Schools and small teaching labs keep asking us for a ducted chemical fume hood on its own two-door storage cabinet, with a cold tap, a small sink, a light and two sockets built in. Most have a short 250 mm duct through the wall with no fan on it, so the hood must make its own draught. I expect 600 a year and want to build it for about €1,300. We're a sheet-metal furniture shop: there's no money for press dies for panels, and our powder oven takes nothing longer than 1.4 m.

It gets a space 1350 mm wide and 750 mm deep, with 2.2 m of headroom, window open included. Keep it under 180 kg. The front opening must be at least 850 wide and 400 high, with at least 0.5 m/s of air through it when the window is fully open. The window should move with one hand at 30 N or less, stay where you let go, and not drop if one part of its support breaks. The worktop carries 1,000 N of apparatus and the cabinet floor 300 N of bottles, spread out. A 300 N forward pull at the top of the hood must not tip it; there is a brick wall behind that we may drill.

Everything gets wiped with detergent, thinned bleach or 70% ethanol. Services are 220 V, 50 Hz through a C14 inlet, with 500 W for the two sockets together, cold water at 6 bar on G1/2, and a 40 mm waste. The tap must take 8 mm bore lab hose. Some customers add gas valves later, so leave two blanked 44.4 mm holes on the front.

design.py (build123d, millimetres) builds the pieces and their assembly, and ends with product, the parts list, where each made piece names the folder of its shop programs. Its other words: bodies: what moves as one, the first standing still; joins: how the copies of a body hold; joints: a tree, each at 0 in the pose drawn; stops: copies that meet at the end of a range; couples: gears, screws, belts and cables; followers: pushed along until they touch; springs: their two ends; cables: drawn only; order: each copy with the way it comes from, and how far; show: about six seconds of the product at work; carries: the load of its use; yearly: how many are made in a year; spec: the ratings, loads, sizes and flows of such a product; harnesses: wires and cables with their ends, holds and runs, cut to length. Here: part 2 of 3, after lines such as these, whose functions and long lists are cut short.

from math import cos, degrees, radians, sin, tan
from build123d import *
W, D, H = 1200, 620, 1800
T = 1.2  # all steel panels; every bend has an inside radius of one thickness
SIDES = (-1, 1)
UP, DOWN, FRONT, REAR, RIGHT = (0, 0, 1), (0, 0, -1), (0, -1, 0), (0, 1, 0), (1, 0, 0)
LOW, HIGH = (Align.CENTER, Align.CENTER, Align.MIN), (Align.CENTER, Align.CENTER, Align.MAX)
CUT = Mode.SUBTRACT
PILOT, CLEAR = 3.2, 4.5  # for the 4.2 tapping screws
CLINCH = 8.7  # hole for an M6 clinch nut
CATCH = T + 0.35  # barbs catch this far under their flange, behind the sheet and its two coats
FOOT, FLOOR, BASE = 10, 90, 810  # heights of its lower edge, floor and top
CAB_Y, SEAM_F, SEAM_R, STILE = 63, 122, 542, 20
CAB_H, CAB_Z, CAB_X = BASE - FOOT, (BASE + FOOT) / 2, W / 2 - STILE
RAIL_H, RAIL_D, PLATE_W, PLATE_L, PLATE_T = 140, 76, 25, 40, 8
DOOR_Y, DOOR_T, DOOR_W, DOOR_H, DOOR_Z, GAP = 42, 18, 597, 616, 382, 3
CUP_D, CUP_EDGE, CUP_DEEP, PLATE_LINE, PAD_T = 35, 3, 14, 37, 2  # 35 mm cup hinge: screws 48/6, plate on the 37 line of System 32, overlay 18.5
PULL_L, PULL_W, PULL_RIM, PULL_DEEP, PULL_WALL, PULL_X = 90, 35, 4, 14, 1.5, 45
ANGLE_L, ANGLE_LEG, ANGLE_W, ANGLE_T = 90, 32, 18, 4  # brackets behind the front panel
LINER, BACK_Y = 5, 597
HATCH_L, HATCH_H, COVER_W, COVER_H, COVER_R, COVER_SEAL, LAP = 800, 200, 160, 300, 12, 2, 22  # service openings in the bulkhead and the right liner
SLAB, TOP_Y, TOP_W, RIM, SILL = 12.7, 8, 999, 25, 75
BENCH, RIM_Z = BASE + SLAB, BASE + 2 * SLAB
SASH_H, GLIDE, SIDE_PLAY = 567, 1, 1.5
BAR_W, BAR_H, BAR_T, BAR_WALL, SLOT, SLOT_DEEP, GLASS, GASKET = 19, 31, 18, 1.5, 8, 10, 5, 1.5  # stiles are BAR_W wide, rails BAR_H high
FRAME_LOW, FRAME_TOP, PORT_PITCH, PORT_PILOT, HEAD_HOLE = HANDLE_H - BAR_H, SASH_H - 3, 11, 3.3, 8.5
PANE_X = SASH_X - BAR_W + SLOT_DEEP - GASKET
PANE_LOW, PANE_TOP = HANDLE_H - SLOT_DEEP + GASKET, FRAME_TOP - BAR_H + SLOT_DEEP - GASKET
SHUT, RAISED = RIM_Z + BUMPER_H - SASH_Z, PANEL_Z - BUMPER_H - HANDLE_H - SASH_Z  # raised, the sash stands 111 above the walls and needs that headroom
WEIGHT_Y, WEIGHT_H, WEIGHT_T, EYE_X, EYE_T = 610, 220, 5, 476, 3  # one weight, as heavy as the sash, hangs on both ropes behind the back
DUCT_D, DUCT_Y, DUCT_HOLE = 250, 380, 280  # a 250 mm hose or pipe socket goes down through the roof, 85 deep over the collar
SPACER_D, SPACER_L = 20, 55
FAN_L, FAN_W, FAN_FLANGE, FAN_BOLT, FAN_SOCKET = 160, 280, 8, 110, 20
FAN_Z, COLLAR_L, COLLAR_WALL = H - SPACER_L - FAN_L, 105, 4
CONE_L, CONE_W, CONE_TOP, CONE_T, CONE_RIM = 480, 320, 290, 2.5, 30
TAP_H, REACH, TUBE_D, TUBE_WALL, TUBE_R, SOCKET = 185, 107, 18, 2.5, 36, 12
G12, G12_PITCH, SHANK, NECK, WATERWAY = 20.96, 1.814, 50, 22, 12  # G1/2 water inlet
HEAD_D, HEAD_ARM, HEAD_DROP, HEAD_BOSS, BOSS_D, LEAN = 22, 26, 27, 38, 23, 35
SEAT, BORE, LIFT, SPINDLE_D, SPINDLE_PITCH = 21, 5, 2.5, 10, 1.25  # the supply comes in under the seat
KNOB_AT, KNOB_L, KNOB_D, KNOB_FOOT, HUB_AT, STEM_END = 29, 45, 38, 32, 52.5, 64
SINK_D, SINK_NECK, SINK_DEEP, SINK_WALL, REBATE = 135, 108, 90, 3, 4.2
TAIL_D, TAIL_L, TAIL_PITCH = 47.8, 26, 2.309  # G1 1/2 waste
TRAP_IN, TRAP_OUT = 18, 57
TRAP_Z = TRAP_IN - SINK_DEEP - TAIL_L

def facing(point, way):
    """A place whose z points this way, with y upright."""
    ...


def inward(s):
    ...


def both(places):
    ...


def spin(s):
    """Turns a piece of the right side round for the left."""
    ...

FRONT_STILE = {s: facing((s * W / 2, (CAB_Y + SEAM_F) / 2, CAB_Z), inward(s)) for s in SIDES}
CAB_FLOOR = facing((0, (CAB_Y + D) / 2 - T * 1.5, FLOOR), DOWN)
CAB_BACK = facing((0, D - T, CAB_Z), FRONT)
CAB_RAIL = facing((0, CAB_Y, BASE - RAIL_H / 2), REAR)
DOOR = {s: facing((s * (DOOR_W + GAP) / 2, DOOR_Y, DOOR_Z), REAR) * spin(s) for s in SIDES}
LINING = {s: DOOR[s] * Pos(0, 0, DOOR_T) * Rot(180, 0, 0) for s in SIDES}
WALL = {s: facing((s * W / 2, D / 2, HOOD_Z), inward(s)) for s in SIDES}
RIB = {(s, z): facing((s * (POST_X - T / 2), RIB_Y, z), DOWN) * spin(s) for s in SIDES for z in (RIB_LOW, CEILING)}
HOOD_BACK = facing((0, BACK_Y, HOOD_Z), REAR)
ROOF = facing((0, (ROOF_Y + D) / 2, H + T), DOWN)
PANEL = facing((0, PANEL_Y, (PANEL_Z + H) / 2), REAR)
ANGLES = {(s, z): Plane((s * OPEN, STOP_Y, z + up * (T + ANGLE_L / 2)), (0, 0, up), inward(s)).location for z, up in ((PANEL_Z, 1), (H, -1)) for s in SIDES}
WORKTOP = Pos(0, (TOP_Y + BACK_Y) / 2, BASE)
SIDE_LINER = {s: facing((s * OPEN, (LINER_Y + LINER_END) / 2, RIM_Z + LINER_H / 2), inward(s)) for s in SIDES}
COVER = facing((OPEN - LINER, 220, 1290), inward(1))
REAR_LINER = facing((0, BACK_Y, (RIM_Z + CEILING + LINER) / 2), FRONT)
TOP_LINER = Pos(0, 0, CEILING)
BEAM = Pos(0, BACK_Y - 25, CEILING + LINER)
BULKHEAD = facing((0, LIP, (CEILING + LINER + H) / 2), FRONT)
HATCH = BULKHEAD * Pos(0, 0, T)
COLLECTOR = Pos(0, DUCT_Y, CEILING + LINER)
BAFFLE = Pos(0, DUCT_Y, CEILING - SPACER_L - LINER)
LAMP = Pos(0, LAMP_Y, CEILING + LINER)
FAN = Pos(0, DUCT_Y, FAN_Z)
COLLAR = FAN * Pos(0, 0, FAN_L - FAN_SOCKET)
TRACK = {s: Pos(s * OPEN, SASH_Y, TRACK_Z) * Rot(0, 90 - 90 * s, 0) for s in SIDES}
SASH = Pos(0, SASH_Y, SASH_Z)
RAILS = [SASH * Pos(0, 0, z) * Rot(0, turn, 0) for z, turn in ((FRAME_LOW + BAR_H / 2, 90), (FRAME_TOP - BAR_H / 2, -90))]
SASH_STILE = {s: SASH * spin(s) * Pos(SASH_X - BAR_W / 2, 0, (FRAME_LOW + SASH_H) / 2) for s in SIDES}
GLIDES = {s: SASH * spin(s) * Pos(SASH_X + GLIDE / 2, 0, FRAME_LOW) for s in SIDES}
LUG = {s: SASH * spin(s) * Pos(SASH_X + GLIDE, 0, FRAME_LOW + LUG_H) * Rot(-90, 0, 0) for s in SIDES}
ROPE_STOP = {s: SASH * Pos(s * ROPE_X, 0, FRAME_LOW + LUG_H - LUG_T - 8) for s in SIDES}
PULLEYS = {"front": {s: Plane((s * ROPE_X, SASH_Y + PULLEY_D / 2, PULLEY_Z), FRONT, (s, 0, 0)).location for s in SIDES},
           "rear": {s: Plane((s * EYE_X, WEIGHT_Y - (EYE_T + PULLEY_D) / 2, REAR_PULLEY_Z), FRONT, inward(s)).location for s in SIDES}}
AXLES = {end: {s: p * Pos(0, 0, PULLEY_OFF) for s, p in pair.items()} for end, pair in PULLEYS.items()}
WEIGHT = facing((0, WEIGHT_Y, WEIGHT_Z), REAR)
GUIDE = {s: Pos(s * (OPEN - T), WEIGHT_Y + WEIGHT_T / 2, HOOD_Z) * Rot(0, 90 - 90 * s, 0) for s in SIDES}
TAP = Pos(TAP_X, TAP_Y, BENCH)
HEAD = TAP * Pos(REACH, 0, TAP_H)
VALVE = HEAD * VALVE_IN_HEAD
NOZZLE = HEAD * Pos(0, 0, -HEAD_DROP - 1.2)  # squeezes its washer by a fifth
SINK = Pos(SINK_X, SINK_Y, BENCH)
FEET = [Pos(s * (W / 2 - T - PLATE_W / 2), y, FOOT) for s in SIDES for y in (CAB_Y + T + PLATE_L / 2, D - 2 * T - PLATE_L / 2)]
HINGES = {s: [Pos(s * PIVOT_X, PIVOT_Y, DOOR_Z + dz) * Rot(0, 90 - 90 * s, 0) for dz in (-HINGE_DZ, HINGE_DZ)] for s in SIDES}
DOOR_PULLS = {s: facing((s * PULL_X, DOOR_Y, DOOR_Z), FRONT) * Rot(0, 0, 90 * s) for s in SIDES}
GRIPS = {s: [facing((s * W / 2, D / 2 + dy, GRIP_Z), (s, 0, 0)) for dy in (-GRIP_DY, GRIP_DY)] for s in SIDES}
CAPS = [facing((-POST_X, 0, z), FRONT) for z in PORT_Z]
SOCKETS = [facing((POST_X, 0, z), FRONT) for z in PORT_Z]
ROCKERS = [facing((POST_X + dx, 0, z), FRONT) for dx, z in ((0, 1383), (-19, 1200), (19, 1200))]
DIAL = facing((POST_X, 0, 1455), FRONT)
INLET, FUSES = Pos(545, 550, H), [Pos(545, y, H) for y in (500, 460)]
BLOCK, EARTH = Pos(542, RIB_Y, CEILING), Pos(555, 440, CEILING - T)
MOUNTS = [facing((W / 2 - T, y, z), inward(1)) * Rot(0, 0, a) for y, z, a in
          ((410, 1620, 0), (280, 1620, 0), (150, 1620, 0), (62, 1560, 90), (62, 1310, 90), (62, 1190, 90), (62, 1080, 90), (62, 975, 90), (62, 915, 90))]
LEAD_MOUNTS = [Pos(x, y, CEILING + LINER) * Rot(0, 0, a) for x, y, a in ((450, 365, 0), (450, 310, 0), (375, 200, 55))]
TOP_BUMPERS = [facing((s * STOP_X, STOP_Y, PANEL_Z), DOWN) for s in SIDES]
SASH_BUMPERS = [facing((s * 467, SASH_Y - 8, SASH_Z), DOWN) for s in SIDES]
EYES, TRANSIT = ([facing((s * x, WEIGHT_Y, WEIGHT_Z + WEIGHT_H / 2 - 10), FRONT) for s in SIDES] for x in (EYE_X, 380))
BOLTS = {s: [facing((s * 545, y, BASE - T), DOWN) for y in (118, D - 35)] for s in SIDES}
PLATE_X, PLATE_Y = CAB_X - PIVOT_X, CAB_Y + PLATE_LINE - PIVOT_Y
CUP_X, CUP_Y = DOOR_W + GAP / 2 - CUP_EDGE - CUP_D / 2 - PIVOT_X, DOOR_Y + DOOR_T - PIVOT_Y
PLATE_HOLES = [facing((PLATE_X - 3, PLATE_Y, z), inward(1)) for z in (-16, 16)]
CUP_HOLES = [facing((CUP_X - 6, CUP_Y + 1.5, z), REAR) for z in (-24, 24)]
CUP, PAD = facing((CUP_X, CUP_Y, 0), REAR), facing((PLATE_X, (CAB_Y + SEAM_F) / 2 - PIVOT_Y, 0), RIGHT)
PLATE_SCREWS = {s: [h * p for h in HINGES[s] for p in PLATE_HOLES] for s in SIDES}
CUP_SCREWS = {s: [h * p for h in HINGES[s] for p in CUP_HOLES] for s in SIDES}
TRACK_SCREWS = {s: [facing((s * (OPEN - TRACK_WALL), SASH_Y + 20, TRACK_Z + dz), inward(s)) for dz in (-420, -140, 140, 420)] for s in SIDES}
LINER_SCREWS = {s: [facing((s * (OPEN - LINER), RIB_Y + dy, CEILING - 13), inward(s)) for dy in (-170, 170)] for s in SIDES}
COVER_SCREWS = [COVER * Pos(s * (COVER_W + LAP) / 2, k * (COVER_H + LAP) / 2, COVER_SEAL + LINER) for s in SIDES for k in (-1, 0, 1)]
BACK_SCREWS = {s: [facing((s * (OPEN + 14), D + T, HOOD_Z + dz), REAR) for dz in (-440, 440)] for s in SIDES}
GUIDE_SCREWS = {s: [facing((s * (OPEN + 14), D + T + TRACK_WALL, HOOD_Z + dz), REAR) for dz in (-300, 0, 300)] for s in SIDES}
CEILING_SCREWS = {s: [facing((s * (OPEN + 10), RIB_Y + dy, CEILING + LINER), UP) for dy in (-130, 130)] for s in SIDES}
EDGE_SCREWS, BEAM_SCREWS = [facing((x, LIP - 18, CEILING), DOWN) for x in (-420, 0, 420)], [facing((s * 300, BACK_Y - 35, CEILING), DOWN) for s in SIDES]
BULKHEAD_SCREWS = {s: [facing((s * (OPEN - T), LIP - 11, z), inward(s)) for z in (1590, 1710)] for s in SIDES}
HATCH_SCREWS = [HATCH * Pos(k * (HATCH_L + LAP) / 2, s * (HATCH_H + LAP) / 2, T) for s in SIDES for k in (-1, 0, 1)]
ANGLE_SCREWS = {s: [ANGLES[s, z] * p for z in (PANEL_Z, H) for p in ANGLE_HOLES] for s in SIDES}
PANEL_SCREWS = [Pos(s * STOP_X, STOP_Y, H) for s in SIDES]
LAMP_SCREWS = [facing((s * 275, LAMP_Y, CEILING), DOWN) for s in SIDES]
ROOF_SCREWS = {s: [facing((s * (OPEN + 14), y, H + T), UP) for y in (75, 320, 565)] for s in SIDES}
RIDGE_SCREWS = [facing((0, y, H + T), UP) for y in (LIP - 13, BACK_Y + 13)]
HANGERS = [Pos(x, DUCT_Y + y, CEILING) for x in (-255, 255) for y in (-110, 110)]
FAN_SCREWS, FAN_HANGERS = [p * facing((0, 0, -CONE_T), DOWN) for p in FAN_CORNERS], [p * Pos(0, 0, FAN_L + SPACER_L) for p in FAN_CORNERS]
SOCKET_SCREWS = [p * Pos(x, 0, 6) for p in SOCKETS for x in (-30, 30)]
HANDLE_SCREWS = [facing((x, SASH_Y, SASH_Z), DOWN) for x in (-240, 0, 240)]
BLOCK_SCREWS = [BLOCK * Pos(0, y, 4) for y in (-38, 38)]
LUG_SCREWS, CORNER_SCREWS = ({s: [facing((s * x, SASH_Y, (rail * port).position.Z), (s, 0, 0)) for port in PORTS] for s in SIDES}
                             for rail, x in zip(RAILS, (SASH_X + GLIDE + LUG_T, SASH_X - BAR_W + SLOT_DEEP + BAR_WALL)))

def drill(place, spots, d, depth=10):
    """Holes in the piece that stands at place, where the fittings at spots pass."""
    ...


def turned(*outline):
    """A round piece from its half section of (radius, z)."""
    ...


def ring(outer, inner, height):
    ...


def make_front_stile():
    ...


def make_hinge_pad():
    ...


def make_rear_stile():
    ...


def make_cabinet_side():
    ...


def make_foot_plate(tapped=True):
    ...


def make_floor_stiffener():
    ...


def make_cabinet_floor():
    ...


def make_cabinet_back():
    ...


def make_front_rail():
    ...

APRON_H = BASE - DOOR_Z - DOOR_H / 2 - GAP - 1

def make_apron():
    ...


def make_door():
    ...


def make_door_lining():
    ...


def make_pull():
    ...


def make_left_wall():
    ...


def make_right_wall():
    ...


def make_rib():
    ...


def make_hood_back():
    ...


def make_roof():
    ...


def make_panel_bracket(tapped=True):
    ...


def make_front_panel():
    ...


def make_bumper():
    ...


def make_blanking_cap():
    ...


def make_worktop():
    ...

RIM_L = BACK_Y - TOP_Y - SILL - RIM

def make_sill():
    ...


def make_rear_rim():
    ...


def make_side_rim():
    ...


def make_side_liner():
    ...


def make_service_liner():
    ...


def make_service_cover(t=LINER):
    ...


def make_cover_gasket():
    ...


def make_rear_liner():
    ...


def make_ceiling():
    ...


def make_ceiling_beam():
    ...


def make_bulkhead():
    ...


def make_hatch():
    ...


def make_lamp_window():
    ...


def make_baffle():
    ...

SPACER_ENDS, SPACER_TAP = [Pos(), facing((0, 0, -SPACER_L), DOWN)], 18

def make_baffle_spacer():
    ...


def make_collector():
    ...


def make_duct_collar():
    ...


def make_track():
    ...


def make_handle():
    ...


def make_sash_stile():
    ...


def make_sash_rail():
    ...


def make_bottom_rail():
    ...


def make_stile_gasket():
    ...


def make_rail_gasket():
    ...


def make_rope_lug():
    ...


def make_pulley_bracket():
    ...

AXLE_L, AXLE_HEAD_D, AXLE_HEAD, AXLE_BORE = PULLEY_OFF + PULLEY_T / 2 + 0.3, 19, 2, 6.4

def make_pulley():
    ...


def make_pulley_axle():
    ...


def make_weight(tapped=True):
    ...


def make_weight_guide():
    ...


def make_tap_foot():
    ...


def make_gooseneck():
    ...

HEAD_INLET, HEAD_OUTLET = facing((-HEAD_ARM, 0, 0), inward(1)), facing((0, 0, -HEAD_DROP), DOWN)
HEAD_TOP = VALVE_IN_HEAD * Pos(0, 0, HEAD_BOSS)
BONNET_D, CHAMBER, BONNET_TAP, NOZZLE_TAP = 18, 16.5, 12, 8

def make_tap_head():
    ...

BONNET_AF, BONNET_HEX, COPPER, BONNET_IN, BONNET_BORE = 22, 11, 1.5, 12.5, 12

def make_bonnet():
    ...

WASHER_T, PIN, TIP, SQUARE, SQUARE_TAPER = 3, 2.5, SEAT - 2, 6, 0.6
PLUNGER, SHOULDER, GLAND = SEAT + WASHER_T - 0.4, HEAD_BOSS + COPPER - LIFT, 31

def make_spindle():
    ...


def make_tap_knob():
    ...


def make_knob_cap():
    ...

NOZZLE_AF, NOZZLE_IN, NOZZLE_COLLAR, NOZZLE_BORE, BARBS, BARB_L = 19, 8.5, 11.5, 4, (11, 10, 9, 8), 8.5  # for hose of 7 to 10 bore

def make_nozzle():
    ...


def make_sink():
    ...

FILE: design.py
SEAL_D, SEAL_HOLE, SEAL_T, NUT_H = SINK_D - 2, SINK_NECK + 3, 1.5, 15


def make_sink_gasket():
    return ring(SEAL_D, SEAL_HOLE, SEAL_T)


def make_sink_nut():
    r = SINK_NECK / 2
    with BuildPart() as nut:
        add(turned((r, 0), (r + 11, 0), (r + 11, 2.2), (r + 10.5, 3), (r + 3.7, 3), (r + 3.4, NUT_H), (r, NUT_H)))
        with BuildSketch(Plane.XY.offset(3)), PolarLocations(r + 6, 6):
            Rectangle(8, 3)
        extrude(amount=11, taper=1)
    return nut.part


# ---------------------------------------------------------------- bought parts
def make_cap_screw(d, length, head, key):
    with BuildPart() as screw:
        add(turned((0, -length), (0.44 * d, -length), (d / 2, 0.06 * d - length), (d / 2, 0), (head / 2, 0), (head / 2, 0.9 * d), (head / 2 - 0.1 * d, d), (0, d)))
        with BuildSketch(Plane.XY.offset(d)):
            RegularPolygon(key / 2, 6, major_radius=False)
        extrude(amount=-0.55 * d, mode=CUT)
    return screw.part


def make_button_screw():
    with BuildPart() as screw:
        add(turned((0, -8), (1.6, -8), (2, -7.6), (2, 0), (3.8, 0), (3.8, 0.4), (3, 1.4), (1.6, 2.2), (0, 2.2)))
        with BuildSketch(Plane.XY.offset(2.2)):
            RegularPolygon(1.25, 6, major_radius=False)
        extrude(amount=-1.3, mode=CUT)
    return screw.part


def make_tapping_screw(length):
    with BuildPart() as screw:
        add(turned((0, -length), (0.4, -length), (2.1, 3.4 - length), (2.1, 0), (4, 0), (4, 2), (2.6, 3.5), (0, 3.5)))
        with Locations((0, 0, 3.5)), PolarLocations(0, 2, angular_range=180):
            Box(4.4, 0.9, 3.6, mode=CUT)
    return screw.part


def make_nut(d, flats, height):
    with BuildPart() as nut:
        with BuildSketch():
            RegularPolygon(flats / 2, 6, major_radius=False)
            Circle(d / 2, mode=CUT)
        extrude(amount=height)
    return nut.part


def make_foot():
    with BuildPart() as foot:
        add(turned((0, -FOOT), (13, -FOOT), (12, -5), (4, -5), (4, 25), (0, 25)))
        add(Pos(0, 0, -5) * make_nut(8, 13, 4))  # for a spanner
    return foot.part


def make_hinge_arm():
    with BuildPart() as arm:
        with BuildSketch():
            Polygon((0, -2), (0, 2), (PLATE_X - 1, 0), (PLATE_X - 3, 1), (PLATE_X - 3, 15), (PLATE_X - 13, 15), (PLATE_X - 13, 2), (PLATE_X - 9, -2), align=None)
            Circle(2)
            Circle(1.05, mode=CUT)
        extrude(amount=5, both=True)
        with Locations((PLATE_X - 8, PLATE_Y - 12, 0)):
            Box(10, 48, 16)
        with Locations((PLATE_X - 1.5, PLATE_Y, 0)):
            Box(3, 20, 48)
        drill(Pos(), PLATE_HOLES, CLEAR, 4)
    return arm.part


def make_hinge_cup():
    with BuildPart() as cup:
        with Locations((CUP_X - 6, CUP_Y + 0.75, 0)):
            Box(16, 1.5, 62)
        with Locations(CUP):
            Cylinder(CUP_D / 2 - 0.1, CUP_DEEP, align=HIGH)
            Cylinder(CUP_D / 2 - 0.8, 2 * (CUP_DEEP - 0.7), mode=CUT)
        Cylinder(1, 18)
        drill(Pos(), CUP_HOLES, CLEAR, 2)
    return cup.part


def make_pane():
    return Box(2 * PANE_X, PANE_TOP - PANE_LOW, GLASS, align=LOW)


def make_glide():
    with BuildPart() as glide:
        Box(GLIDE, BAR_T, PANE_TOP - FRAME_LOW, align=LOW)
        drill(GLIDES[1], LUG_SCREWS[1], CLEAR)
    return glide.part


def make_rope_eye():
    with BuildPart() as eye:
        with BuildSketch():
            Circle(6)
            Rectangle(5, 14, align=(Align.CENTER, Align.MIN))
            Circle(2.65, mode=CUT)
        extrude(amount=EYE_T)
        with Locations(facing((0, 12, EYE_T / 2), REAR)):
            Cylinder(3, 24, align=LOW)
    return eye.part


def snap_body(length, width, depth, bezel):
    """The case of a snap-in unit: bezel above z = 0, a barb at each end below the sheet."""
    with BuildPart() as case:
        Box(length + 3, width + 3, bezel, align=LOW)
        Box(length, width, depth, align=HIGH)
        with BuildSketch(Plane.YZ):
            Polygon((-width / 2 - 0.7, -CATCH), (-width / 2, -7), (width / 2, -7), (width / 2 + 0.7, -CATCH), align=None)
        extrude(amount=4, both=True)
    return case.part


TAB, ROCK = 8, 20  # length of the 6.3 spade tabs; swing of a rocker
POLE_X, POLE_Y = 5.5, 6
POLES = {"a": (-POLE_X, POLE_Y), "b": (-POLE_X, -POLE_Y), "c": (POLE_X, POLE_Y), "d": (POLE_X, -POLE_Y)}  # a rocker switches live from a to b and neutral from c to d; its pilot lamp lies across b and d
LEDGE, WELL, TRUNNION, SLEEVE_L = 3, 18, 3, 12.5  # depths of a rocker's stops and of each pole's well; its pivots, and its sleeves for the plungers
BLADE_L, BLADE_W, BLADE_T, FULCRUM, TILT = 15, 5, 0.6, 15, 10  # each pole's contact blade tips over as its plunger passes the fulcrum
NOSE_R, PLUNGER_L = 1.5, 7
SLEEVE_W = 2 * NOSE_R + 0.2
COIL_WIRE, COIL_D, COIL_FREE, COIL_RATE = 0.4, 2.9, 10, 1.7
COIL_L = (FULCRUM * cos(radians(TILT)) - BLADE_T - NOSE_R) / cos(radians(TILT + ROCK / 2)) + NOSE_R - PLUNGER_L
FULCRUMS = [Pos(s * POLE_X, 0, -FULCRUM) for s in SIDES]
SLEEVES = [Pos(s * POLE_X, 0) * Rot(180 - ROCK / 2, 0, 0) for s in SIDES]
BLADES, COILS = [p * f * Rot(TILT, 0, 0) for p in ROCKERS for f in FULCRUMS], [p * sleeve for p in ROCKERS for sleeve in SLEEVES]


def tabs(depth, *spots):
    with Locations(*[(x, y, -depth) for x, y in spots]):
        Box(6.3, 0.8, TAB, align=HIGH)


def make_switch():
    with BuildPart() as switch:
        add(snap_body(22, 28, 20, 2.5))
        with Locations((0, 0, -LEDGE)):
            Box(18.4, 24.4, 12, align=LOW, mode=CUT)
        Cylinder(TRUNNION / 2 + 0.05, 22, rotation=(0, 90, 0), mode=CUT)
        with Locations(*FULCRUMS), Locations((0, 0, FULCRUM - WELL)):  # the knife edge of terminal b or d, with two ears that keep the blade
            Box(BLADE_W + 2, BLADE_L + 3, WELL, align=LOW, mode=CUT)
            with GridLocations(BLADE_W, 0, 2, 1):
                Box(0.8, 0.8, WELL - FULCRUM + 1.5, align=LOW)
        with BuildSketch(*[Plane.YZ.offset(s * POLE_X) for s in SIDES]):
            Polygon((-0.8, -WELL), (0.8, -WELL), (0, -FULCRUM), align=None)
        extrude(amount=BLADE_W / 2, both=True)
        with Locations(*FULCRUMS), Locations(*[Rot(-s * TILT, 0, 0) * Pos(0, s * POLE_Y) for s in SIDES]):  # the blade's rest, and the contact of terminal a or c
            Cylinder(1.5, WELL - FULCRUM, align=HIGH)
        tabs(20, *POLES.values())
    return switch.part


def make_rocker():
    with BuildPart() as rocker:
        with BuildSketch(Plane.YZ):
            Polygon((0, -LEDGE), (10.5, -LEDGE), (11.3, 3), (0, 4), (-9.3, 7), (-11.5, 1), align=None)
        extrude(amount=9, both=True)
        Cylinder(TRUNNION / 2, 21, rotation=(0, 90, 0))
        with Locations(*SLEEVES):  # each seats a spring and guides its plunger
            Box(SLEEVE_W + 2, SLEEVE_W + 2, SLEEVE_L, align=LOW)
            Box(SLEEVE_W, SLEEVE_W, SLEEVE_L, align=LOW, mode=CUT)
    return rocker.part


def make_switch_plunger():
    with BuildPart() as plunger:
        Box(2 * NOSE_R, 2 * NOSE_R, PLUNGER_L - NOSE_R, align=LOW)
        with Locations((0, 0, PLUNGER_L - NOSE_R)):
            Cylinder(NOSE_R, 2 * NOSE_R, rotation=(0, 90, 0))
    return plunger.part


def make_contact_blade():
    with BuildPart() as blade:
        with BuildSketch():
            Rectangle(BLADE_W, BLADE_L)
            with GridLocations(BLADE_W, 0, 2, 1):
                Rectangle(1, 1.1, mode=CUT)
        extrude(amount=BLADE_T)
    return blade.part


def make_speed_control():
    with BuildPart() as control:
        with Locations((0, 0, -T)):
            Box(42, 48, 24, align=HIGH)
            Cylinder(5, 7, align=LOW)
            Cylinder(3.05, 7, align=LOW, mode=CUT)
        tabs(24 + T, (0, -6), (0, 6))
    return control.part


def make_speed_knob():
    with BuildPart() as knob:
        add(turned((0, 14), (2.98, 14), (2.98, 7), (10, 7), (10, 1), (14, 1), (13.5, 4), (12, 5), (11, 16), (0, 16)))
        with Locations((0, 0, 16)):  # pointer ridge
            Box(4, 21, 3, rotation=(0, 0, -45), align=LOW)
    return knob.part


SOCKET_W, SOCKET_H, SOCKET_T, LID_W, LID_H, LID_T = 76, 72, 10, 66, 68, 8


def make_socket():
    with BuildPart() as socket:
        Box(SOCKET_W, SOCKET_H, SOCKET_T, align=LOW)
        Cylinder(22.5, 22, align=HIGH)
        with Locations((0, 8, SOCKET_T)), Locations((0, 0), Pos(-7, -13) * Rot(0, 0, -30), Pos(7, -13) * Rot(0, 0, 30)):  # 10 A flat pins
            Box(2, 7, 18, align=HIGH, mode=CUT)
        with Locations((0, 0, SOCKET_T)), GridLocations(60, 0, 2, 1):  # screwed from the front, under the lid
            CounterBoreHole(CLEAR / 2, HEAD_HOLE / 2, 4, SOCKET_T)
    return socket.part


def make_socket_lid():
    with BuildPart() as lid:
        with Locations((0, 0, SOCKET_T)):
            Box(LID_W, LID_H, LID_T, align=LOW)
            Box(LID_W - 4, LID_H - 4, LID_T - 2, align=LOW, mode=CUT)
    return lid.part


def make_inlet():
    with BuildPart() as inlet:  # IEC 60320 C14
        add(snap_body(27.3, 19.3, 20, 3))
        with Locations((0, 0, 3)):
            Box(24, 16, 17, align=HIGH, mode=CUT)
        with Locations((-7, -2, -14), (7, -2, -14), (0, 2, -14)):
            Box(2, 4, 12, align=LOW)
        tabs(20, (-9, 0), (0, 0), (9, 0))
    return inlet.part


def make_fuse_holder():
    with BuildPart() as holder:
        add(turned((0, 7), (7, 7), (8, 0), (6.4, 0), (6.4, -CATCH), (7, -CATCH), (6.4, -6), (6.4, -32), (0, -32)))
        tabs(32, (0, -4.5), (0, 4.5))
    return holder.part


def make_terminal_block():
    with BuildPart() as block:
        Box(14, 88, 4, align=LOW)
        Box(22, 62, 20, align=LOW)
        drill(BLOCK, BLOCK_SCREWS, CLEAR, 5)
    return block.part


def make_tie_mount():
    with BuildPart() as mount:
        Box(20, 20, 1.5, align=LOW)
        Box(8, 8, 5, align=LOW)
        with Locations((0, 0, 2.5)):
            Box(5, 10, 2, mode=CUT)
    return mount.part


def make_lamp():
    with BuildPart() as lamp:
        with Locations((0, 0, 10)):
            Box(580, 50, 28, align=LOW)
        with GridLocations(550, 0, 2, 1):
            Box(24, 30, 10, align=LOW)
        drill(LAMP, LAMP_SCREWS, PILOT, 16)
    return lamp.part


def make_fan():
    r, bore = DUCT_D / 2, DUCT_D / 2 - COLLAR_WALL
    with BuildPart() as fan:
        with BuildSketch(Plane.XY, Plane.XY.offset(FAN_L - FAN_FLANGE)):
            RectangleRounded(FAN_W, FAN_W, 30)
        extrude(amount=FAN_FLANGE)
        Cylinder(r + 3, FAN_L, align=LOW)
        with Locations((r + 15, 0, 60)):
            Box(30, 60, 50)  # terminal box
        Cylinder(bore, FAN_L, align=LOW, mode=CUT)
        with Locations((0, 0, FAN_L)):
            Cylinder(r + 0.1, FAN_SOCKET, align=HIGH, mode=CUT)
        with Locations((0, 0, 95)):
            Cylinder(46, 70)  # motor
            Box(DUCT_D, 6, 20)
            Box(6, DUCT_D, 20)
        with BuildSketch(Plane.XY.offset(1), Plane.XY.offset(FAN_L - FAN_SOCKET - 4)):  # finger guards
            for ring_r in range(int(bore) - 8, 0, -10):
                Circle(ring_r + 0.8)
                Circle(ring_r - 0.8, mode=CUT)
            with PolarLocations(0, 2, angular_range=180):
                Rectangle(DUCT_D, 3)
        extrude(amount=1.6)
        with Locations((0, 0, 60)):
            Cylinder(4.05, 20, align=LOW, mode=CUT)
        drill(FAN, FAN_SCREWS, PILOT, 14)
        drill(FAN, FAN_HANGERS, 6.6, SPACER_L + FAN_FLANGE)
    return fan.part


def make_impeller():
    with BuildPart() as impeller:
        with Locations((0, 0, 35)):
            Cylinder(42, 40)
            Cylinder(4, 45, align=LOW)
            with PolarLocations(74, 7):
                Box(82, 56, 2, rotation=(-35, 0, 0))
    return impeller.part


def make_trap():
    r = TAIL_D / 2
    with BuildPart() as trap:
        add(turned((0, -150), (36, -150), (36, -30), (28, -22), (28, 0), (r, 0), (r, -TRAP_IN), (18, -TRAP_IN), (18, -125), (20, -125), (20, -33), (33, -33), (33, -147), (0, -147)))
        with Locations(facing((0, 27, -TRAP_OUT), REAR)):
            Cylinder(20, 50, align=LOW)  # 40 mm drain
            Cylinder(18, 50, align=LOW, mode=CUT)
    return trap.part


def make_o_ring():
    return Torus(5.25, 0.75)


if __name__ == "__main__":
    short_screw, long_screw, deep_screw = (make_tapping_screw(length) for length in (9.5, 13, 19))
    toothed, m6_screw, spacer = ring(8, 4.3, 0.5), make_cap_screw(6, 20, 10, 5), make_baffle_spacer()
    pull, bumper, hinge_arm, hinge_cup, switch, rocker = make_pull(), make_bumper(), make_hinge_arm(), make_hinge_cup(), make_switch(), make_rocker()
    flat = lambda z, up: SASH * Pos(0, 0, z) * Rot(0, -90 * up, 0)
    assembly = Compound(children=[
        CAB_FLOOR * make_cabinet_floor(),  # Cabinet floor-1
        *[CAB_FLOOR * Pos(s * W / 6, 0, T) * make_floor_stiffener() for s in SIDES],  # Floor stiffener
        CAB_BACK * make_cabinet_back(),  # Cabinet back-1
        CAB_RAIL * make_front_rail(),  # Front rail-1
        *[FRONT_STILE[s] * make_front_stile() for s in SIDES],  # Front stile
        *[p * PAD * make_hinge_pad() for p in both(HINGES)],  # Hinge pad
        *[facing((s * W / 2, (SEAM_R + D) / 2, CAB_Z), inward(s)) * make_rear_stile() for s in SIDES],  # Rear stile
        *[facing((s * W / 2, (SEAM_F + SEAM_R) / 2, CAB_Z), inward(s)) * make_cabinet_side() for s in SIDES],  # Cabinet side
        facing((0, DOOR_Y, BASE - 1 - APRON_H / 2), REAR) * make_apron(),  # Apron-1
        *[p * make_foot_plate() for p in FEET],  # Foot plate
        *[p * make_foot() for p in FEET],  # Foot
        *[DOOR[s] * make_door() for s in SIDES],  # Door
        *[LINING[s] * make_door_lining() for s in SIDES],  # Door lining
        *[p * hinge_arm for p in both(HINGES)],  # Hinge arm
        *[p * hinge_cup for p in both(HINGES)],  # Hinge cup
        *[p * short_screw for p in both(CUP_SCREWS) + both(PLATE_SCREWS)],  # Hinge screw
        *[facing((s * PULL_X, CAB_Y, DOOR_Z + DOOR_H / 2 - 4), REAR) * turned((0, 0), (5, 0), (4.2, -3), (0, -3)) for s in SIDES],  # Door pad
        *[p * pull for p in list(DOOR_PULLS.values()) + both(GRIPS)],  # Pull
        WORKTOP * make_worktop(),  # Worktop-1
        Pos(0, TOP_Y + SILL / 2, BENCH) * make_sill(),  # Sill-1
        Pos(0, BACK_Y - RIM / 2, BENCH) * make_rear_rim(),  # Rear rim-1
        *[Pos(s * (TOP_W - RIM) / 2, TOP_Y + SILL + RIM_L / 2, BENCH) * Rot(0, 0, 90) * make_side_rim() for s in SIDES],  # Side rim
        SINK * make_sink(),  # Sink-1
        SINK * Pos(0, 0, -REBATE) * make_sink_gasket(),  # Sink gasket-1
        SINK * facing((0, 0, -SLAB), DOWN) * make_sink_nut(),  # Sink nut-1
        SINK * Pos(0, 0, TRAP_Z) * make_trap(),  # Trap-1
        TAP * make_tap_foot(),  # Tap foot-1
        TAP * Pos(0, 0, -SLAB - 8) * make_nut(G12, 30, 8),  # Backnut-1
        TAP * Pos(0, 0, NECK - SOCKET) * make_gooseneck(),  # Gooseneck-1
        HEAD * make_tap_head(),  # Tap head-1
        NOZZLE * ring(17, 12.2, SEAL_T),  # Nozzle seal-1
        NOZZLE * make_nozzle(),  # Nozzle-1
        VALVE * Pos(0, 0, HEAD_BOSS) * ring(BONNET_D + 4, BONNET_D + 0.2, COPPER),  # Bonnet seal-1
        VALVE * Pos(0, 0, HEAD_BOSS + COPPER) * make_bonnet(),  # Bonnet-1
        VALVE * make_spindle(),  # Spindle-1
        VALVE * Pos(0, 0, PLUNGER - WASHER_T) * ring(8, PIN - 0.1, WASHER_T),  # Tap washer-1
        VALVE * Pos(0, 0, GLAND + 1) * make_o_ring(),  # O-ring-1
        VALVE * Pos(0, 0, KNOB_AT) * make_tap_knob(),  # Tap knob-1
        VALVE * Pos(0, 0, STEM_END + 2.5) * make_cap_screw(3, 8, 5.5, 2.5),  # Knob screw-1
        VALVE * Pos(0, 0, KNOB_AT + KNOB_L) * make_knob_cap(),  # Knob cap-1
        WALL[-1] * make_left_wall(),  # Left wall-1
        WALL[1] * make_right_wall(),  # Right wall-1
        *[p * make_rib() for p in RIB.values()],  # Rib
        *[p * make_pulley_bracket() for p in AXLES["rear"].values()],  # Pulley bracket
        *[AXLES[end][s] * Pos(0, 0, t) * (ring(11, 6, 4) + ring(CLINCH, 6, -0.9)) for end, t in (("front", T), ("rear", PAD_T)) for s in SIDES],  # Clinch nut
        *[p * Pos(0, 0, -2 * T) * (make_nut(10, 17, -8) + ring(12.35, 10, 1.1)) for p in both(BOLTS)],  # Weld nut
        *[p * ring(18, 10.5, 0.9) for p in both(BOLTS)],  # Bolt lock washer
        *[p * Pos(0, 0, 0.9) * ring(20, 10.5, 2) for p in both(BOLTS)],  # Washer
        *[p * Pos(0, 0, 2.9) * make_cap_screw(10, 20, 16, 8) for p in both(BOLTS)],  # Hood bolt
        *[p * make_blanking_cap() for p in CAPS],  # Blanking cap
        HOOD_BACK * make_hood_back(),  # Hood back-1
        *[p * toothed for p in both(BACK_SCREWS)],  # Back washer
        *[p * Pos(0, 0, 0.5) * short_screw for p in both(BACK_SCREWS)],  # Back screw
        *[TRACK[s] * make_track() for s in SIDES],  # Track
        *[p * short_screw for p in both(TRACK_SCREWS)],  # Track screw
        SIDE_LINER[-1] * make_side_liner(),  # Side liner-1
        SIDE_LINER[1] * make_service_liner(),  # Service liner-1
        COVER * make_cover_gasket(),  # Cover gasket-1
        COVER * Pos(0, 0, COVER_SEAL) * make_service_cover(),  # Service cover-1
        *[p * deep_screw for p in COVER_SCREWS],  # Cover screw
        REAR_LINER * make_rear_liner(),  # Rear liner-1
        *[p * long_screw for p in both(LINER_SCREWS)],  # Liner screw
        TOP_LINER * make_ceiling(),  # Ceiling-1
        BEAM * make_ceiling_beam(),  # Ceiling beam-1
        *[p * long_screw for p in both(CEILING_SCREWS) + EDGE_SCREWS + LAMP_SCREWS + BEAM_SCREWS],  # Ceiling screw
        BULKHEAD * make_bulkhead(),  # Bulkhead-1
        *[p * toothed for p in both(BULKHEAD_SCREWS)],  # Bulkhead washer
        *[p * Pos(0, 0, 0.5) * short_screw for p in both(BULKHEAD_SCREWS)],  # Bulkhead screw
        HATCH * make_hatch(),  # Hatch-1
        *[p * toothed for p in HATCH_SCREWS],  # Hatch washer
        *[p * Pos(0, 0, 0.5) * short_screw for p in HATCH_SCREWS],  # Hatch screw
        LAMP * make_lamp_window(),  # Lamp window-1
        LAMP * make_lamp(),  # Lamp-1
        *[p * make_tie_mount() for p in LEAD_MOUNTS],  # Lead mount
        COLLECTOR * make_collector(),  # Collector-1
        FAN * make_fan(),  # Fan-1
        FAN * make_impeller(),  # Impeller-1
        *[p * long_screw for p in FAN_SCREWS],  # Fan screw
        COLLAR * make_duct_collar(),  # Duct collar-1
        *[p * spacer for p in FAN_HANGERS],  # Fan spacer
        *[p * facing((0, 0, -SPACER_L - FAN_FLANGE), DOWN) * m6_screw for p in FAN_HANGERS],  # Flange screw
        *[p * Pos(0, 0, T) * make_cap_screw(6, 16, 10, 5) for p in FAN_HANGERS],  # Spacer screw
        *[p * spacer for p in HANGERS],  # Baffle spacer
        *[p * Pos(0, 0, LINER + CONE_T) * m6_screw for p in HANGERS],  # Hanger screw
        BAFFLE * make_baffle(),  # Baffle-1
        *[p * facing((0, 0, -SPACER_L - LINER), DOWN) * turned((0, -20), (3, -20), (3, 0), (15, 0), (15, 12), (0, 12)) for p in HANGERS],  # Baffle knob
        SASH * make_handle(),  # Handle-1
        *[p * deep_screw for p in HANDLE_SCREWS],  # Handle screw
        SASH * Pos(0, GLASS / 2, (PANE_LOW + PANE_TOP) / 2) * Rot(90, 0, 0) * make_pane(),  # Pane-1
        *[flat(z, up) * make_rail_gasket() for z, up in ((PANE_LOW, -1), (PANE_TOP, 1))],  # Rail gasket
        *[SASH * spin(s) * Pos(PANE_X, 0, (PANE_LOW + PANE_TOP) / 2) * make_stile_gasket() for s in SIDES],  # Stile gasket
        RAILS[0] * make_bottom_rail(),  # Bottom rail-1
        RAILS[1] * make_sash_rail(),  # Sash rail-1
        *[SASH_STILE[s] * make_sash_stile() for s in SIDES],  # Sash stile
        *[p * make_tapping_screw(25) for p in both(CORNER_SCREWS)],  # Corner screw
        *[GLIDES[s] * make_glide() for s in SIDES],  # Glide
        *[LUG[s] * make_rope_lug() for s in SIDES],  # Rope lug
        *[p * make_tapping_screw(38) for p in both(LUG_SCREWS)],  # Lug screw
        *[ROPE_STOP[s] * ring(5, 2, 8) for s in SIDES],  # Rope stop
        *[p * bumper for p in SASH_BUMPERS + TOP_BUMPERS],  # Bumper
        *[p * Pos(0, 0, 5) * long_screw for p in SASH_BUMPERS],  # Bumper screw
        *[p * Pos(0, 0, 5) * make_cap_screw(4, 12, 7, 3) for p in TOP_BUMPERS],  # Stop screw
        *[GUIDE[s] * make_weight_guide() for s in SIDES],  # Weight guide
        *[p * short_screw for p in both(GUIDE_SCREWS)],  # Guide screw
        WEIGHT * make_weight(),  # Weight-1
        *[p * make_rope_eye() for p in EYES],  # Rope eye

        *[p * Pos(0, 0, EYE_T) * ring(10, 5.3, 0.6) for p in EYES],  # Eye washer
        *[p * Pos(0, 0, EYE_T + 0.6) * make_cap_screw(5, 10, 8.5, 4) for p in EYES],  # Eye screw
        *[pair[s] * make_pulley() for pair in PULLEYS.values() for s in SIDES],  # Pulley
        *[pair[s] * make_pulley_axle() for pair in AXLES.values() for s in SIDES],  # Pulley axle
        *[pair[s] * facing((0, 0, -AXLE_L - AXLE_HEAD), DOWN) * m6_screw for pair in AXLES.values() for s in SIDES],  # Axle screw
        *[p * make_panel_bracket() for p in ANGLES.values()],  # Panel bracket
        *[p * long_screw for p in both(ANGLE_SCREWS)],  # Bracket screw
        PANEL * make_front_panel(),  # Front panel-1
        *[p * toothed for p in PANEL_SCREWS],  # Panel washer
        *[p * Pos(0, 0, 0.5) * make_button_screw() for p in PANEL_SCREWS],  # Panel screw
        ROOF * make_roof(),  # Roof-1
        *[p * toothed for p in both(ROOF_SCREWS) + RIDGE_SCREWS],  # Roof washer
        *[p * Pos(0, 0, 0.5) * short_screw for p in both(ROOF_SCREWS) + RIDGE_SCREWS],  # Roof screw
        *[p * switch for p in ROCKERS],  # Switch
        *[p * rocker for p in ROCKERS[:2]],  # Red rocker
        ROCKERS[2] * rocker,  # Green rocker-1
        *[p * ring(COIL_D, COIL_D - 2 * COIL_WIRE, COIL_L) for p in COILS],  # Switch spring
        *[p * Pos(0, 0, COIL_L) * make_switch_plunger() for p in COILS],  # Switch plunger
        *[p * make_contact_blade() for p in BLADES],  # Contact blade
        DIAL * make_speed_control(),  # Speed control-1
        DIAL * Pos(0, 0, -T) * Cylinder(3, 14 + T, align=LOW),  # Speed shaft-1
        DIAL * make_speed_knob(),  # Speed knob-1
        DIAL * make_nut(10, 14, 3),  # Control nut-1
        *[p * make_socket() for p in SOCKETS],  # Socket
        *[p * make_socket_lid() for p in SOCKETS],  # Socket lid
        *[p * long_screw for p in SOCKET_SCREWS],  # Socket screw
        INLET * make_inlet(),  # Inlet-1
        *[p * make_fuse_holder() for p in FUSES],  # Fuse holder
        BLOCK * make_terminal_block(),  # Terminal block-1
        *[p * short_screw for p in BLOCK_SCREWS],  # Block screw
        EARTH * Cylinder(2, 16, align=LOW),  # Earth stud-1
        EARTH * Pos(0, 0, T + 1.6) * toothed,  # Lock washer-1
        EARTH * Pos(0, 0, T + 2.1) * make_nut(4, 7, 3.2),  # Earth nut-1
        *[p * make_tie_mount() for p in MOUNTS],  # Tie mount
    ])


# ---------------------------------------------------------------- product
def n(name, *numbers):
    return [f"{name}-{i}" for i in numbers]


def upto(name, count):
    return n(name, *range(1, count + 1))


def at(place, x=0, y=0, z=0):
    return [round(v, 2) for v in (place * Pos(x, y, z)).position]


def way(place, x=0, y=0, z=1):
    return [round(v, 4) for v in (place * Pos(x, y, z)).position - place.position]


def thread(male, d, pitch, start, end, place=Pos()):
    return {"male": male, "d": d, "pitch": pitch, "from": at(place, z=start), "to": at(place, z=end)}


def made(material, finish, *names):
    return {name: {"folder": name.lower().replace(" ", "_"), "material": material, "finish": finish} for name in names}


def bought(name, *pieces, **more):
    return {piece: {"bought": name, **more} for piece in pieces}


def each(how, piece, others):
    return [[piece, other, how] for other in others]


def pairs(how, these, those):
    return [[a, b, how] for a, b in zip(these, those)]


def put(copies, toward=UP, travel=40, **more):
    return {"put": [copies] if isinstance(copies, str) else copies, "from": list(toward), "travel": travel, **more}


def moved(copies, *path):
    return {"put": [copies] if isinstance(copies, str) else copies, "path": [list(p) for p in path]}


WHITE, BLACK, GREY = "#e4e4e2 paint", "black plastic", "#c9ccd3 paint"
A4 = "stainless steel 316"  # screws that fumes and bleach reach
FAN_UNIT = "axial duct fan 250 mm 220 V 130 W 2500 rpm, 1800 m3/h free and 1200 m3/h at 100 Pa, with finger guards and thermal cut-out"
SPEED_UNIT = "fan speed control 220 V 2 A with its own 2 A fuse"
SWITCH_UNIT = f"rocker switch KCD4 250 V 16 A, two-pole, lit, 5 N, with plungers on compression springs {COIL_WIRE} x {COIL_D} x {COIL_FREE}, free length {COIL_FREE}, {COIL_RATE} N/mm"
PIECES = {
    **made("steel DC01", WHITE, "Cabinet floor", "Floor stiffener", "Cabinet back", "Front rail", "Front stile", "Hinge pad", "Rear stile", "Cabinet side", "Apron", "Door", "Door lining",
           "Left wall", "Right wall", "Rib", "Pulley bracket", "Hood back", "Roof", "Front panel", "Ceiling beam", "Bulkhead", "Hatch"),
    **made("mild steel S235", WHITE, "Foot plate"),
    **made("mild steel S235", "zinc steel", "Weight", "Panel bracket"),
    **made("stainless steel 303", "stainless steel", "Pulley axle"),
    **made("phenolic laminate", "#1c1b1b plastic", "Worktop", "Sill", "Rear rim", "Side rim"),
    **made("phenolic laminate", "#e9e5df plastic", "Side liner", "Service liner", "Service cover", "Rear liner", "Ceiling", "Baffle"),
    **made("aluminium 6063-T6", "#e8e9ee paint", "Handle", "Sash stile", "Sash rail", "Bottom rail", "Rope lug"),
    **made("soda-lime glass", "clear", "Lamp window"),
    **made("PVC", "#e6e6f0 plastic", "Track", "Weight guide", "Duct collar", "Baffle spacer", "Collector"),
    "Fan spacer": {"folder": "baffle_spacer", "material": "PVC", "finish": "#e6e6f0 plastic"},
    **made("foam", "black rubber", "Cover gasket"),
    **made("rubber EPDM", "black rubber", "Bumper", "Rail gasket", "Stile gasket", "Sink gasket"),
    **made("ABS", "#b9bdc6 plastic", "Pull"),
    **made("PP", BLACK, "Sink", "Sink nut", "Blanking cap"),
    **made("PP", "#525c68 plastic", "Tap knob"),
    **made("PP", "#4a7fb0 plastic", "Knob cap"),
    **made("acetal (POM)", "white plastic", "Pulley"),
    **made("brass C360", GREY, "Tap foot", "Nozzle"),
    **made("brass C360", "brass", "Bonnet", "Spindle"),
    **made("brass C260", GREY, "Gooseneck"),
    **made("brass CC754S", GREY, "Tap head"),
    **bought(f"toughened safety glass EN 12150, {2 * PANE_X:g} x {PANE_TOP - PANE_LOW:g} x {GLASS}, edges ground", "Pane", material="soda-lime glass", finish="clear"),
    **bought("self-adhesive UHMW-PE slide tape 18 x 1", "Glide", material="UHMW-PE", finish="white plastic"),
    **bought("TAPPING 4.2x9.5", "Hinge screw", "Back screw", "Guide screw", "Roof screw", "Block screw"),
    **bought("TAPPING 4.2x13", "Socket screw"),
    **bought("TAPPING 4.2x9.5", "Track screw", "Bulkhead screw", "Hatch screw", material=A4),
    **bought("TAPPING 4.2x13", "Liner screw", "Ceiling screw", "Fan screw", "Bumper screw", "Bracket screw", material=A4),
    **bought("TAPPING 4.2x19", "Handle screw", "Cover screw", material=A4),
    **bought("TAPPING 4.2x25", "Corner screw", material=A4),
    **bought("TAPPING 4.2x38", "Lug screw", material=A4),
    **bought("ISO4762 M4x12", "Stop screw", material=A4),
    **bought("ISO7380 M4x8", "Panel screw", material="stainless steel 304"),
    **bought("ISO4762 M5x10", "Eye screw", material="stainless steel 304"),
    **bought("ISO4762 M6x16", "Spacer screw", material="stainless steel 304"),
    **bought("ISO4762 M10x20", "Hood bolt", material="stainless steel 304"),
    **bought("ISO4762 M6x20", "Hanger screw", "Flange screw", "Axle screw", material="stainless steel 304"),
    **bought("ISO4762 M3x8", "Knob screw"),
    **bought("ISO7089 M10", "Washer"),
    **bought("ISO4032 M4", "Earth nut"),
    **bought("CLINCH M6", "Clinch nut"),
    **bought("STUD M4x16", "Earth stud"),
    **bought("FOOT 10x3", "Door pad"),
    **bought("ORING 9x1.5", "O-ring", material="rubber EPDM"),
    **bought("tap washer 8 x 3", "Tap washer", material="rubber EPDM", finish="black rubber"),
    **bought("flat sealing washer 12 x 17 x 1.5", "Nozzle seal", material="rubber EPDM", finish="black rubber"),
    **bought("copper sealing ring DIN 7603 18 x 22 x 1.5", "Bonnet seal", material="copper", finish="copper"),
    **bought("toothed lock washer DIN 6798 M4", "Lock washer", "Back washer", "Roof washer", "Bulkhead washer", "Hatch washer", "Panel washer", material="steel", finish="zinc steel"),  # their teeth earth the panels through the coat
    **bought("toothed lock washer DIN 6798 M5", "Eye washer", material="stainless steel 304", finish="stainless steel"),
    **bought("toothed lock washer DIN 6798 M10", "Bolt lock washer", material="stainless steel 304", finish="stainless steel"),
    **bought("weld nut DIN 929 M10", "Weld nut", material="mild steel S235", finish=WHITE, threads=[thread(False, 10, 1.5, 1.1, -8)]),
    **bought("backnut G1/2", "Backnut", material="brass", finish="brass", threads=[thread(False, G12, G12_PITCH, 0, 8)]),
    **bought("levelling foot M8 x 26, rubber pad 26", "Foot", material="steel", finish="black rubber", grams=25, threads=[thread(True, 8, 1.25, -1, 25)]),
    **bought("knob screw M6 x 20, PP", "Baffle knob", material="PP", finish="grey plastic", threads=[thread(True, 6, 1, 0, -20)]),
    **bought("swage eye 5.3 for 2 mm rope", "Rope eye", material=A4, finish="stainless steel"),
    **bought("swage stop for 2 mm rope", "Rope stop", material=A4, finish="stainless steel"),
    **bought("concealed self-closing hinge, 35 mm cup, full overlay, 100 degrees", "Hinge arm", "Hinge cup", material="steel", finish="nickel"),
    **bought("bottle trap G1 1/2 x 40", "Trap", material="PP", finish=BLACK, threads=[thread(False, TAIL_D, TAIL_PITCH, 0, -TRAP_IN)]),
    **bought(FAN_UNIT, "Fan", material="PVC", finish="grey plastic", grams=3400),
    **bought(FAN_UNIT, "Impeller", material="PP", finish=BLACK, grams=350),
    **bought("LED lamp 220 V 12 W, double insulated", "Lamp", material="PC", finish="white plastic", grams=250),
    **bought(SWITCH_UNIT, "Switch", material="PA6", finish=BLACK, grams=12),
    **bought(SWITCH_UNIT, "Red rocker", material="PC", finish="#b3161c plastic", grams=2),
    **bought(SWITCH_UNIT, "Green rocker", material="PC", finish="#0f8a5a plastic", grams=2),
    **bought(SWITCH_UNIT, "Switch plunger", material="PA6", finish="white plastic"),
    **bought(SWITCH_UNIT, "Contact blade", material="brass C260", finish="silver"),
    **bought(SWITCH_UNIT, "Switch spring", material="spring steel", finish="nickel"),
    **bought(SPEED_UNIT, "Speed control", material="ABS V0", finish=BLACK, grams=45, threads=[thread(True, 10, 0.75, 0, 5.8)]),
    **bought(SPEED_UNIT, "Speed shaft", material="steel", finish="nickel", grams=3),
    **bought("push-on pointer knob for a knurled 6 mm shaft", "Speed knob", material="ABS", finish=BLACK, grams=6),
    **bought("panel nut M10 x 0.75", "Control nut", material="steel", finish="nickel", threads=[thread(False, 10, 0.75, 0, 3)]),
    **bought("panel socket 250 V 10 A with splash lid", "Socket", material="PC V0", finish="white plastic", grams=60),
    **bought("panel socket 250 V 10 A with splash lid", "Socket lid", material="PC", finish="#33261c plastic", grams=12),
    **bought("mains inlet C14 250 V 10 A, snap-in", "Inlet", material="PA6 V0", finish=BLACK, grams=10),
    **bought("fuse holder 5 x 20 250 V, snap-in, with fuse (10 A main, 5 A sockets)", "Fuse holder", material="PA6 V0", finish=BLACK, grams=8),
    **bought("terminal block 5-way 450 V 24 A", "Terminal block", material="PA6 V0", finish="white plastic", grams=35),
    **bought("adhesive cable tie mount 20 x 20", "Tie mount", "Lead mount", material="PA6", finish="white plastic"),
}
for name, threads in {
    "Foot plate": [thread(False, 8, 1.25, 0, PLATE_T)],
    "Weight": [thread(False, 5, 0.8, 0, -WEIGHT_T, WEIGHT.inverse() * p) for p in EYES + TRANSIT],
    "Panel bracket": [thread(False, 4, 0.7, -T, -T - ANGLE_T, ANGLES[1, H].inverse() * PANEL_SCREWS[1])],
    **dict.fromkeys(("Baffle spacer", "Fan spacer"), [thread(False, 6, 1, 0, -SPACER_TAP, end) for end in SPACER_ENDS]),
    "Tap foot": [thread(True, G12, G12_PITCH, -SHANK, -5)],
    "Tap head": [thread(False, BONNET_D, 1.5, 0, -BONNET_TAP, HEAD_TOP), thread(False, 12, 1, 0, -NOZZLE_TAP, HEAD_OUTLET)],
    "Nozzle": [thread(True, 12, 1, 3, NOZZLE_IN)],
    "Bonnet": [thread(True, BONNET_D, 1.5, -COPPER - 3, -BONNET_IN), thread(False, SPINDLE_D, SPINDLE_PITCH, 0, BONNET_HEX)],
    "Spindle": [thread(True, SPINDLE_D, SPINDLE_PITCH, SHOULDER + 2, HUB_AT - 1), thread(False, 3, 0.5, STEM_END, STEM_END - 7)],
    "Sink": [thread(True, SINK_NECK, 2, -6, -34), thread(True, TAIL_D, TAIL_PITCH, -SINK_DEEP - 4, -SINK_DEEP - TAIL_L)],
    "Sink nut": [thread(False, SINK_NECK, 2, 0, NUT_H)],
}.items():
    PIECES[name]["threads"] = threads

NAMED = {-1: "left", 1: "right"}
WALLS, LINERS = {-1: "Left wall-1", 1: "Right wall-1"}, {-1: "Side liner-1", 1: "Service liner-1"}
SWITCHES = ("main switch", "fan switch", "lamp switch")
ROCKER_COPIES = ("Red rocker-1", "Red rocker-2", "Green rocker-1")
OPEN_TURN = 360 * LIFT / SPINDLE_PITCH


def of(name, s, count=1, skip=0):
    """The copies of one side: the left ones come first."""
    return n(name, *range(skip + (s > 0) * count + 1, skip + (s > 0) * count + count + 1))


BODIES = {
    "frame": [],
    "sash": ["Handle-1", "Pane-1", "Sash rail-1", "Bottom rail-1", *upto("Handle screw", 3), *upto("Lug screw", 4), *upto("Corner screw", 4),
             *[c for name in ("Rail gasket", "Stile gasket", "Sash stile", "Glide", "Rope lug", "Rope stop", "Bumper", "Bumper screw") for c in upto(name, 2)]],
    "weight": ["Weight-1", *upto("Rope eye", 2), *upto("Eye washer", 2), *upto("Eye screw", 2)],
    "spindle": ["Spindle-1", "Tap washer-1", "O-ring-1", "Tap knob-1", "Knob screw-1", "Knob cap-1"],
    "impeller": ["Impeller-1"],
    "speed knob": ["Speed shaft-1", "Speed knob-1"],
    **{name: [copy] for name, copy in zip(SWITCHES, ROCKER_COPIES)},
    **{f"socket lid {i}": [f"Socket lid-{i}"] for i in (1, 2)},
}
JOINS = [  # sheet to sheet is spot welded, or TIG tacked on edge; glue is silicone, but epoxy on the rim and PVC cement on the collar; pads, glides and mounts stick by themselves
    *each("weld", "Cabinet floor-1", ["Cabinet back-1", *upto("Floor stiffener", 2), *upto("Cabinet side", 2), *upto("Front stile", 2)]),
    *each("weld", "Cabinet back-1", upto("Rear stile", 2) + n("Foot plate", 2, 4)),
    *each("weld", "Front rail-1", ["Apron-1", *upto("Front stile", 2)]),
    *each("glue", "Front rail-1", upto("Door pad", 2)),
    *each("glue", "Worktop-1", ["Sill-1", "Rear rim-1", *upto("Side rim", 2), "Front rail-1", "Cabinet back-1"]),
    *[[rim, other, "glue"] for rim in upto("Side rim", 2) for other in ("Sill-1", "Rear rim-1")], ["Tap foot-1", "Worktop-1", "glue"],  # undrawn silicone beads also close every seam of rim, sill, tracks, liners and ceiling
    *each("solder", "Gooseneck-1", ["Tap foot-1", "Tap head-1"]),  # torch brazed with silver before coating
    ["Tap washer-1", "Spindle-1", "press"],  # buttoned over the head of its pin
    ["Knob cap-1", "Tap knob-1", "snap"],
    ["Duct collar-1", "Fan-1", "glue"], ["Lamp window-1", "Ceiling-1", "glue"], ["Collector-1", "Ceiling-1", "glue"],
    *each("glue", "Rear liner-1", ["Hood back-1", *LINERS.values()]), *pairs("glue", LINERS.values(), upto("Side rim", 2)),
    *each("weld", "Hood back-1", ["Ceiling beam-1", *upto("Pulley bracket", 2)]),
    *pairs("press", upto("Clinch nut", 4), [*WALLS.values(), *upto("Pulley bracket", 2)]),
    *pairs("glue", upto("Glide", 2), upto("Sash stile", 2)),
    *each("glue", "Pane-1", upto("Rail gasket", 2) + upto("Stile gasket", 2)),
    *pairs("glue", upto("Rail gasket", 2) + upto("Stile gasket", 2), ["Bottom rail-1", "Sash rail-1", *upto("Sash stile", 2)]),
    *each("snap", WALLS[-1], upto("Blanking cap", 2)),
    *each("snap", WALLS[1], upto("Switch", 3) + upto("Fuse holder", 2) + ["Inlet-1"]),
    *each("glue", WALLS[1], upto("Tie mount", len(MOUNTS))),
    *each("glue", "Ceiling-1", upto("Lead mount", 3)),
    ["Earth stud-1", "Rib-4", "press"],
    ["Speed knob-1", "Speed shaft-1", "press"],
]
JOINTS = [
    {"name": "sash", "type": "slide", "on": "frame", "moves": "sash", "at": at(SASH), "axis": UP, "range": [SHUT, RAISED]},
    {"name": "weight", "type": "slide", "on": "frame", "moves": "weight", "at": at(WEIGHT), "axis": UP, "range": [-RAISED, -SHUT]},
    {"name": "tap", "type": "screw", "on": "frame", "moves": "spindle", "at": at(VALVE), "axis": way(VALVE), "pitch": SPINDLE_PITCH, "range": [0, OPEN_TURN]},
    {"name": "fan", "type": "hinge", "on": "frame", "moves": "impeller", "at": at(FAN), "axis": UP},
    {"name": "speed", "type": "hinge", "on": "frame", "moves": "speed knob", "at": at(DIAL), "axis": REAR, "range": [-180, 90], "holds_by": ["Speed control-1", "Speed shaft-1"]},
    *[{"name": name, "type": "hinge", "on": "frame", "moves": name, "at": at(p), "axis": inward(1), "range": [-ROCK, 0], "holds_by": [f"Switch-{i + 1}", ROCKER_COPIES[i]]}
      for i, (name, p) in enumerate(zip(SWITCHES, ROCKERS))],
    *[{"name": f"socket lid {i + 1}", "type": "hinge", "on": "frame", "moves": f"socket lid {i + 1}", "at": at(p, 0, LID_H / 2, SOCKET_T), "axis": inward(1), "range": [0, 90], "holds_by": "hand"}
      for i, p in enumerate(SOCKETS)],
]
STOPS = [
    {"joint": "sash", "at": SHUT, "between": ["Bumper-1", "Sill-1"]}, {"joint": "sash", "at": RAISED, "between": ["Handle-1", "Bumper-3"]},
    {"joint": "tap", "at": 0, "between": ["Tap washer-1", "Tap head-1"]}, {"joint": "tap", "at": OPEN_TURN, "between": ["Spindle-1", "Bonnet-1"]},
    *[{"joint": name, "at": end, "between": [ROCKER_COPIES[i], f"Switch-{i + 1}"]} for i, name in enumerate(SWITCHES) for end in (0, -ROCK)],
]
COUPLES = [{"follows": "weight", "drive": "sash", "ratio": -1, "cable": True}]
FOLLOWERS, SPRINGS, SWITCH_INSIDES, CLICKS = [], [], [], {}
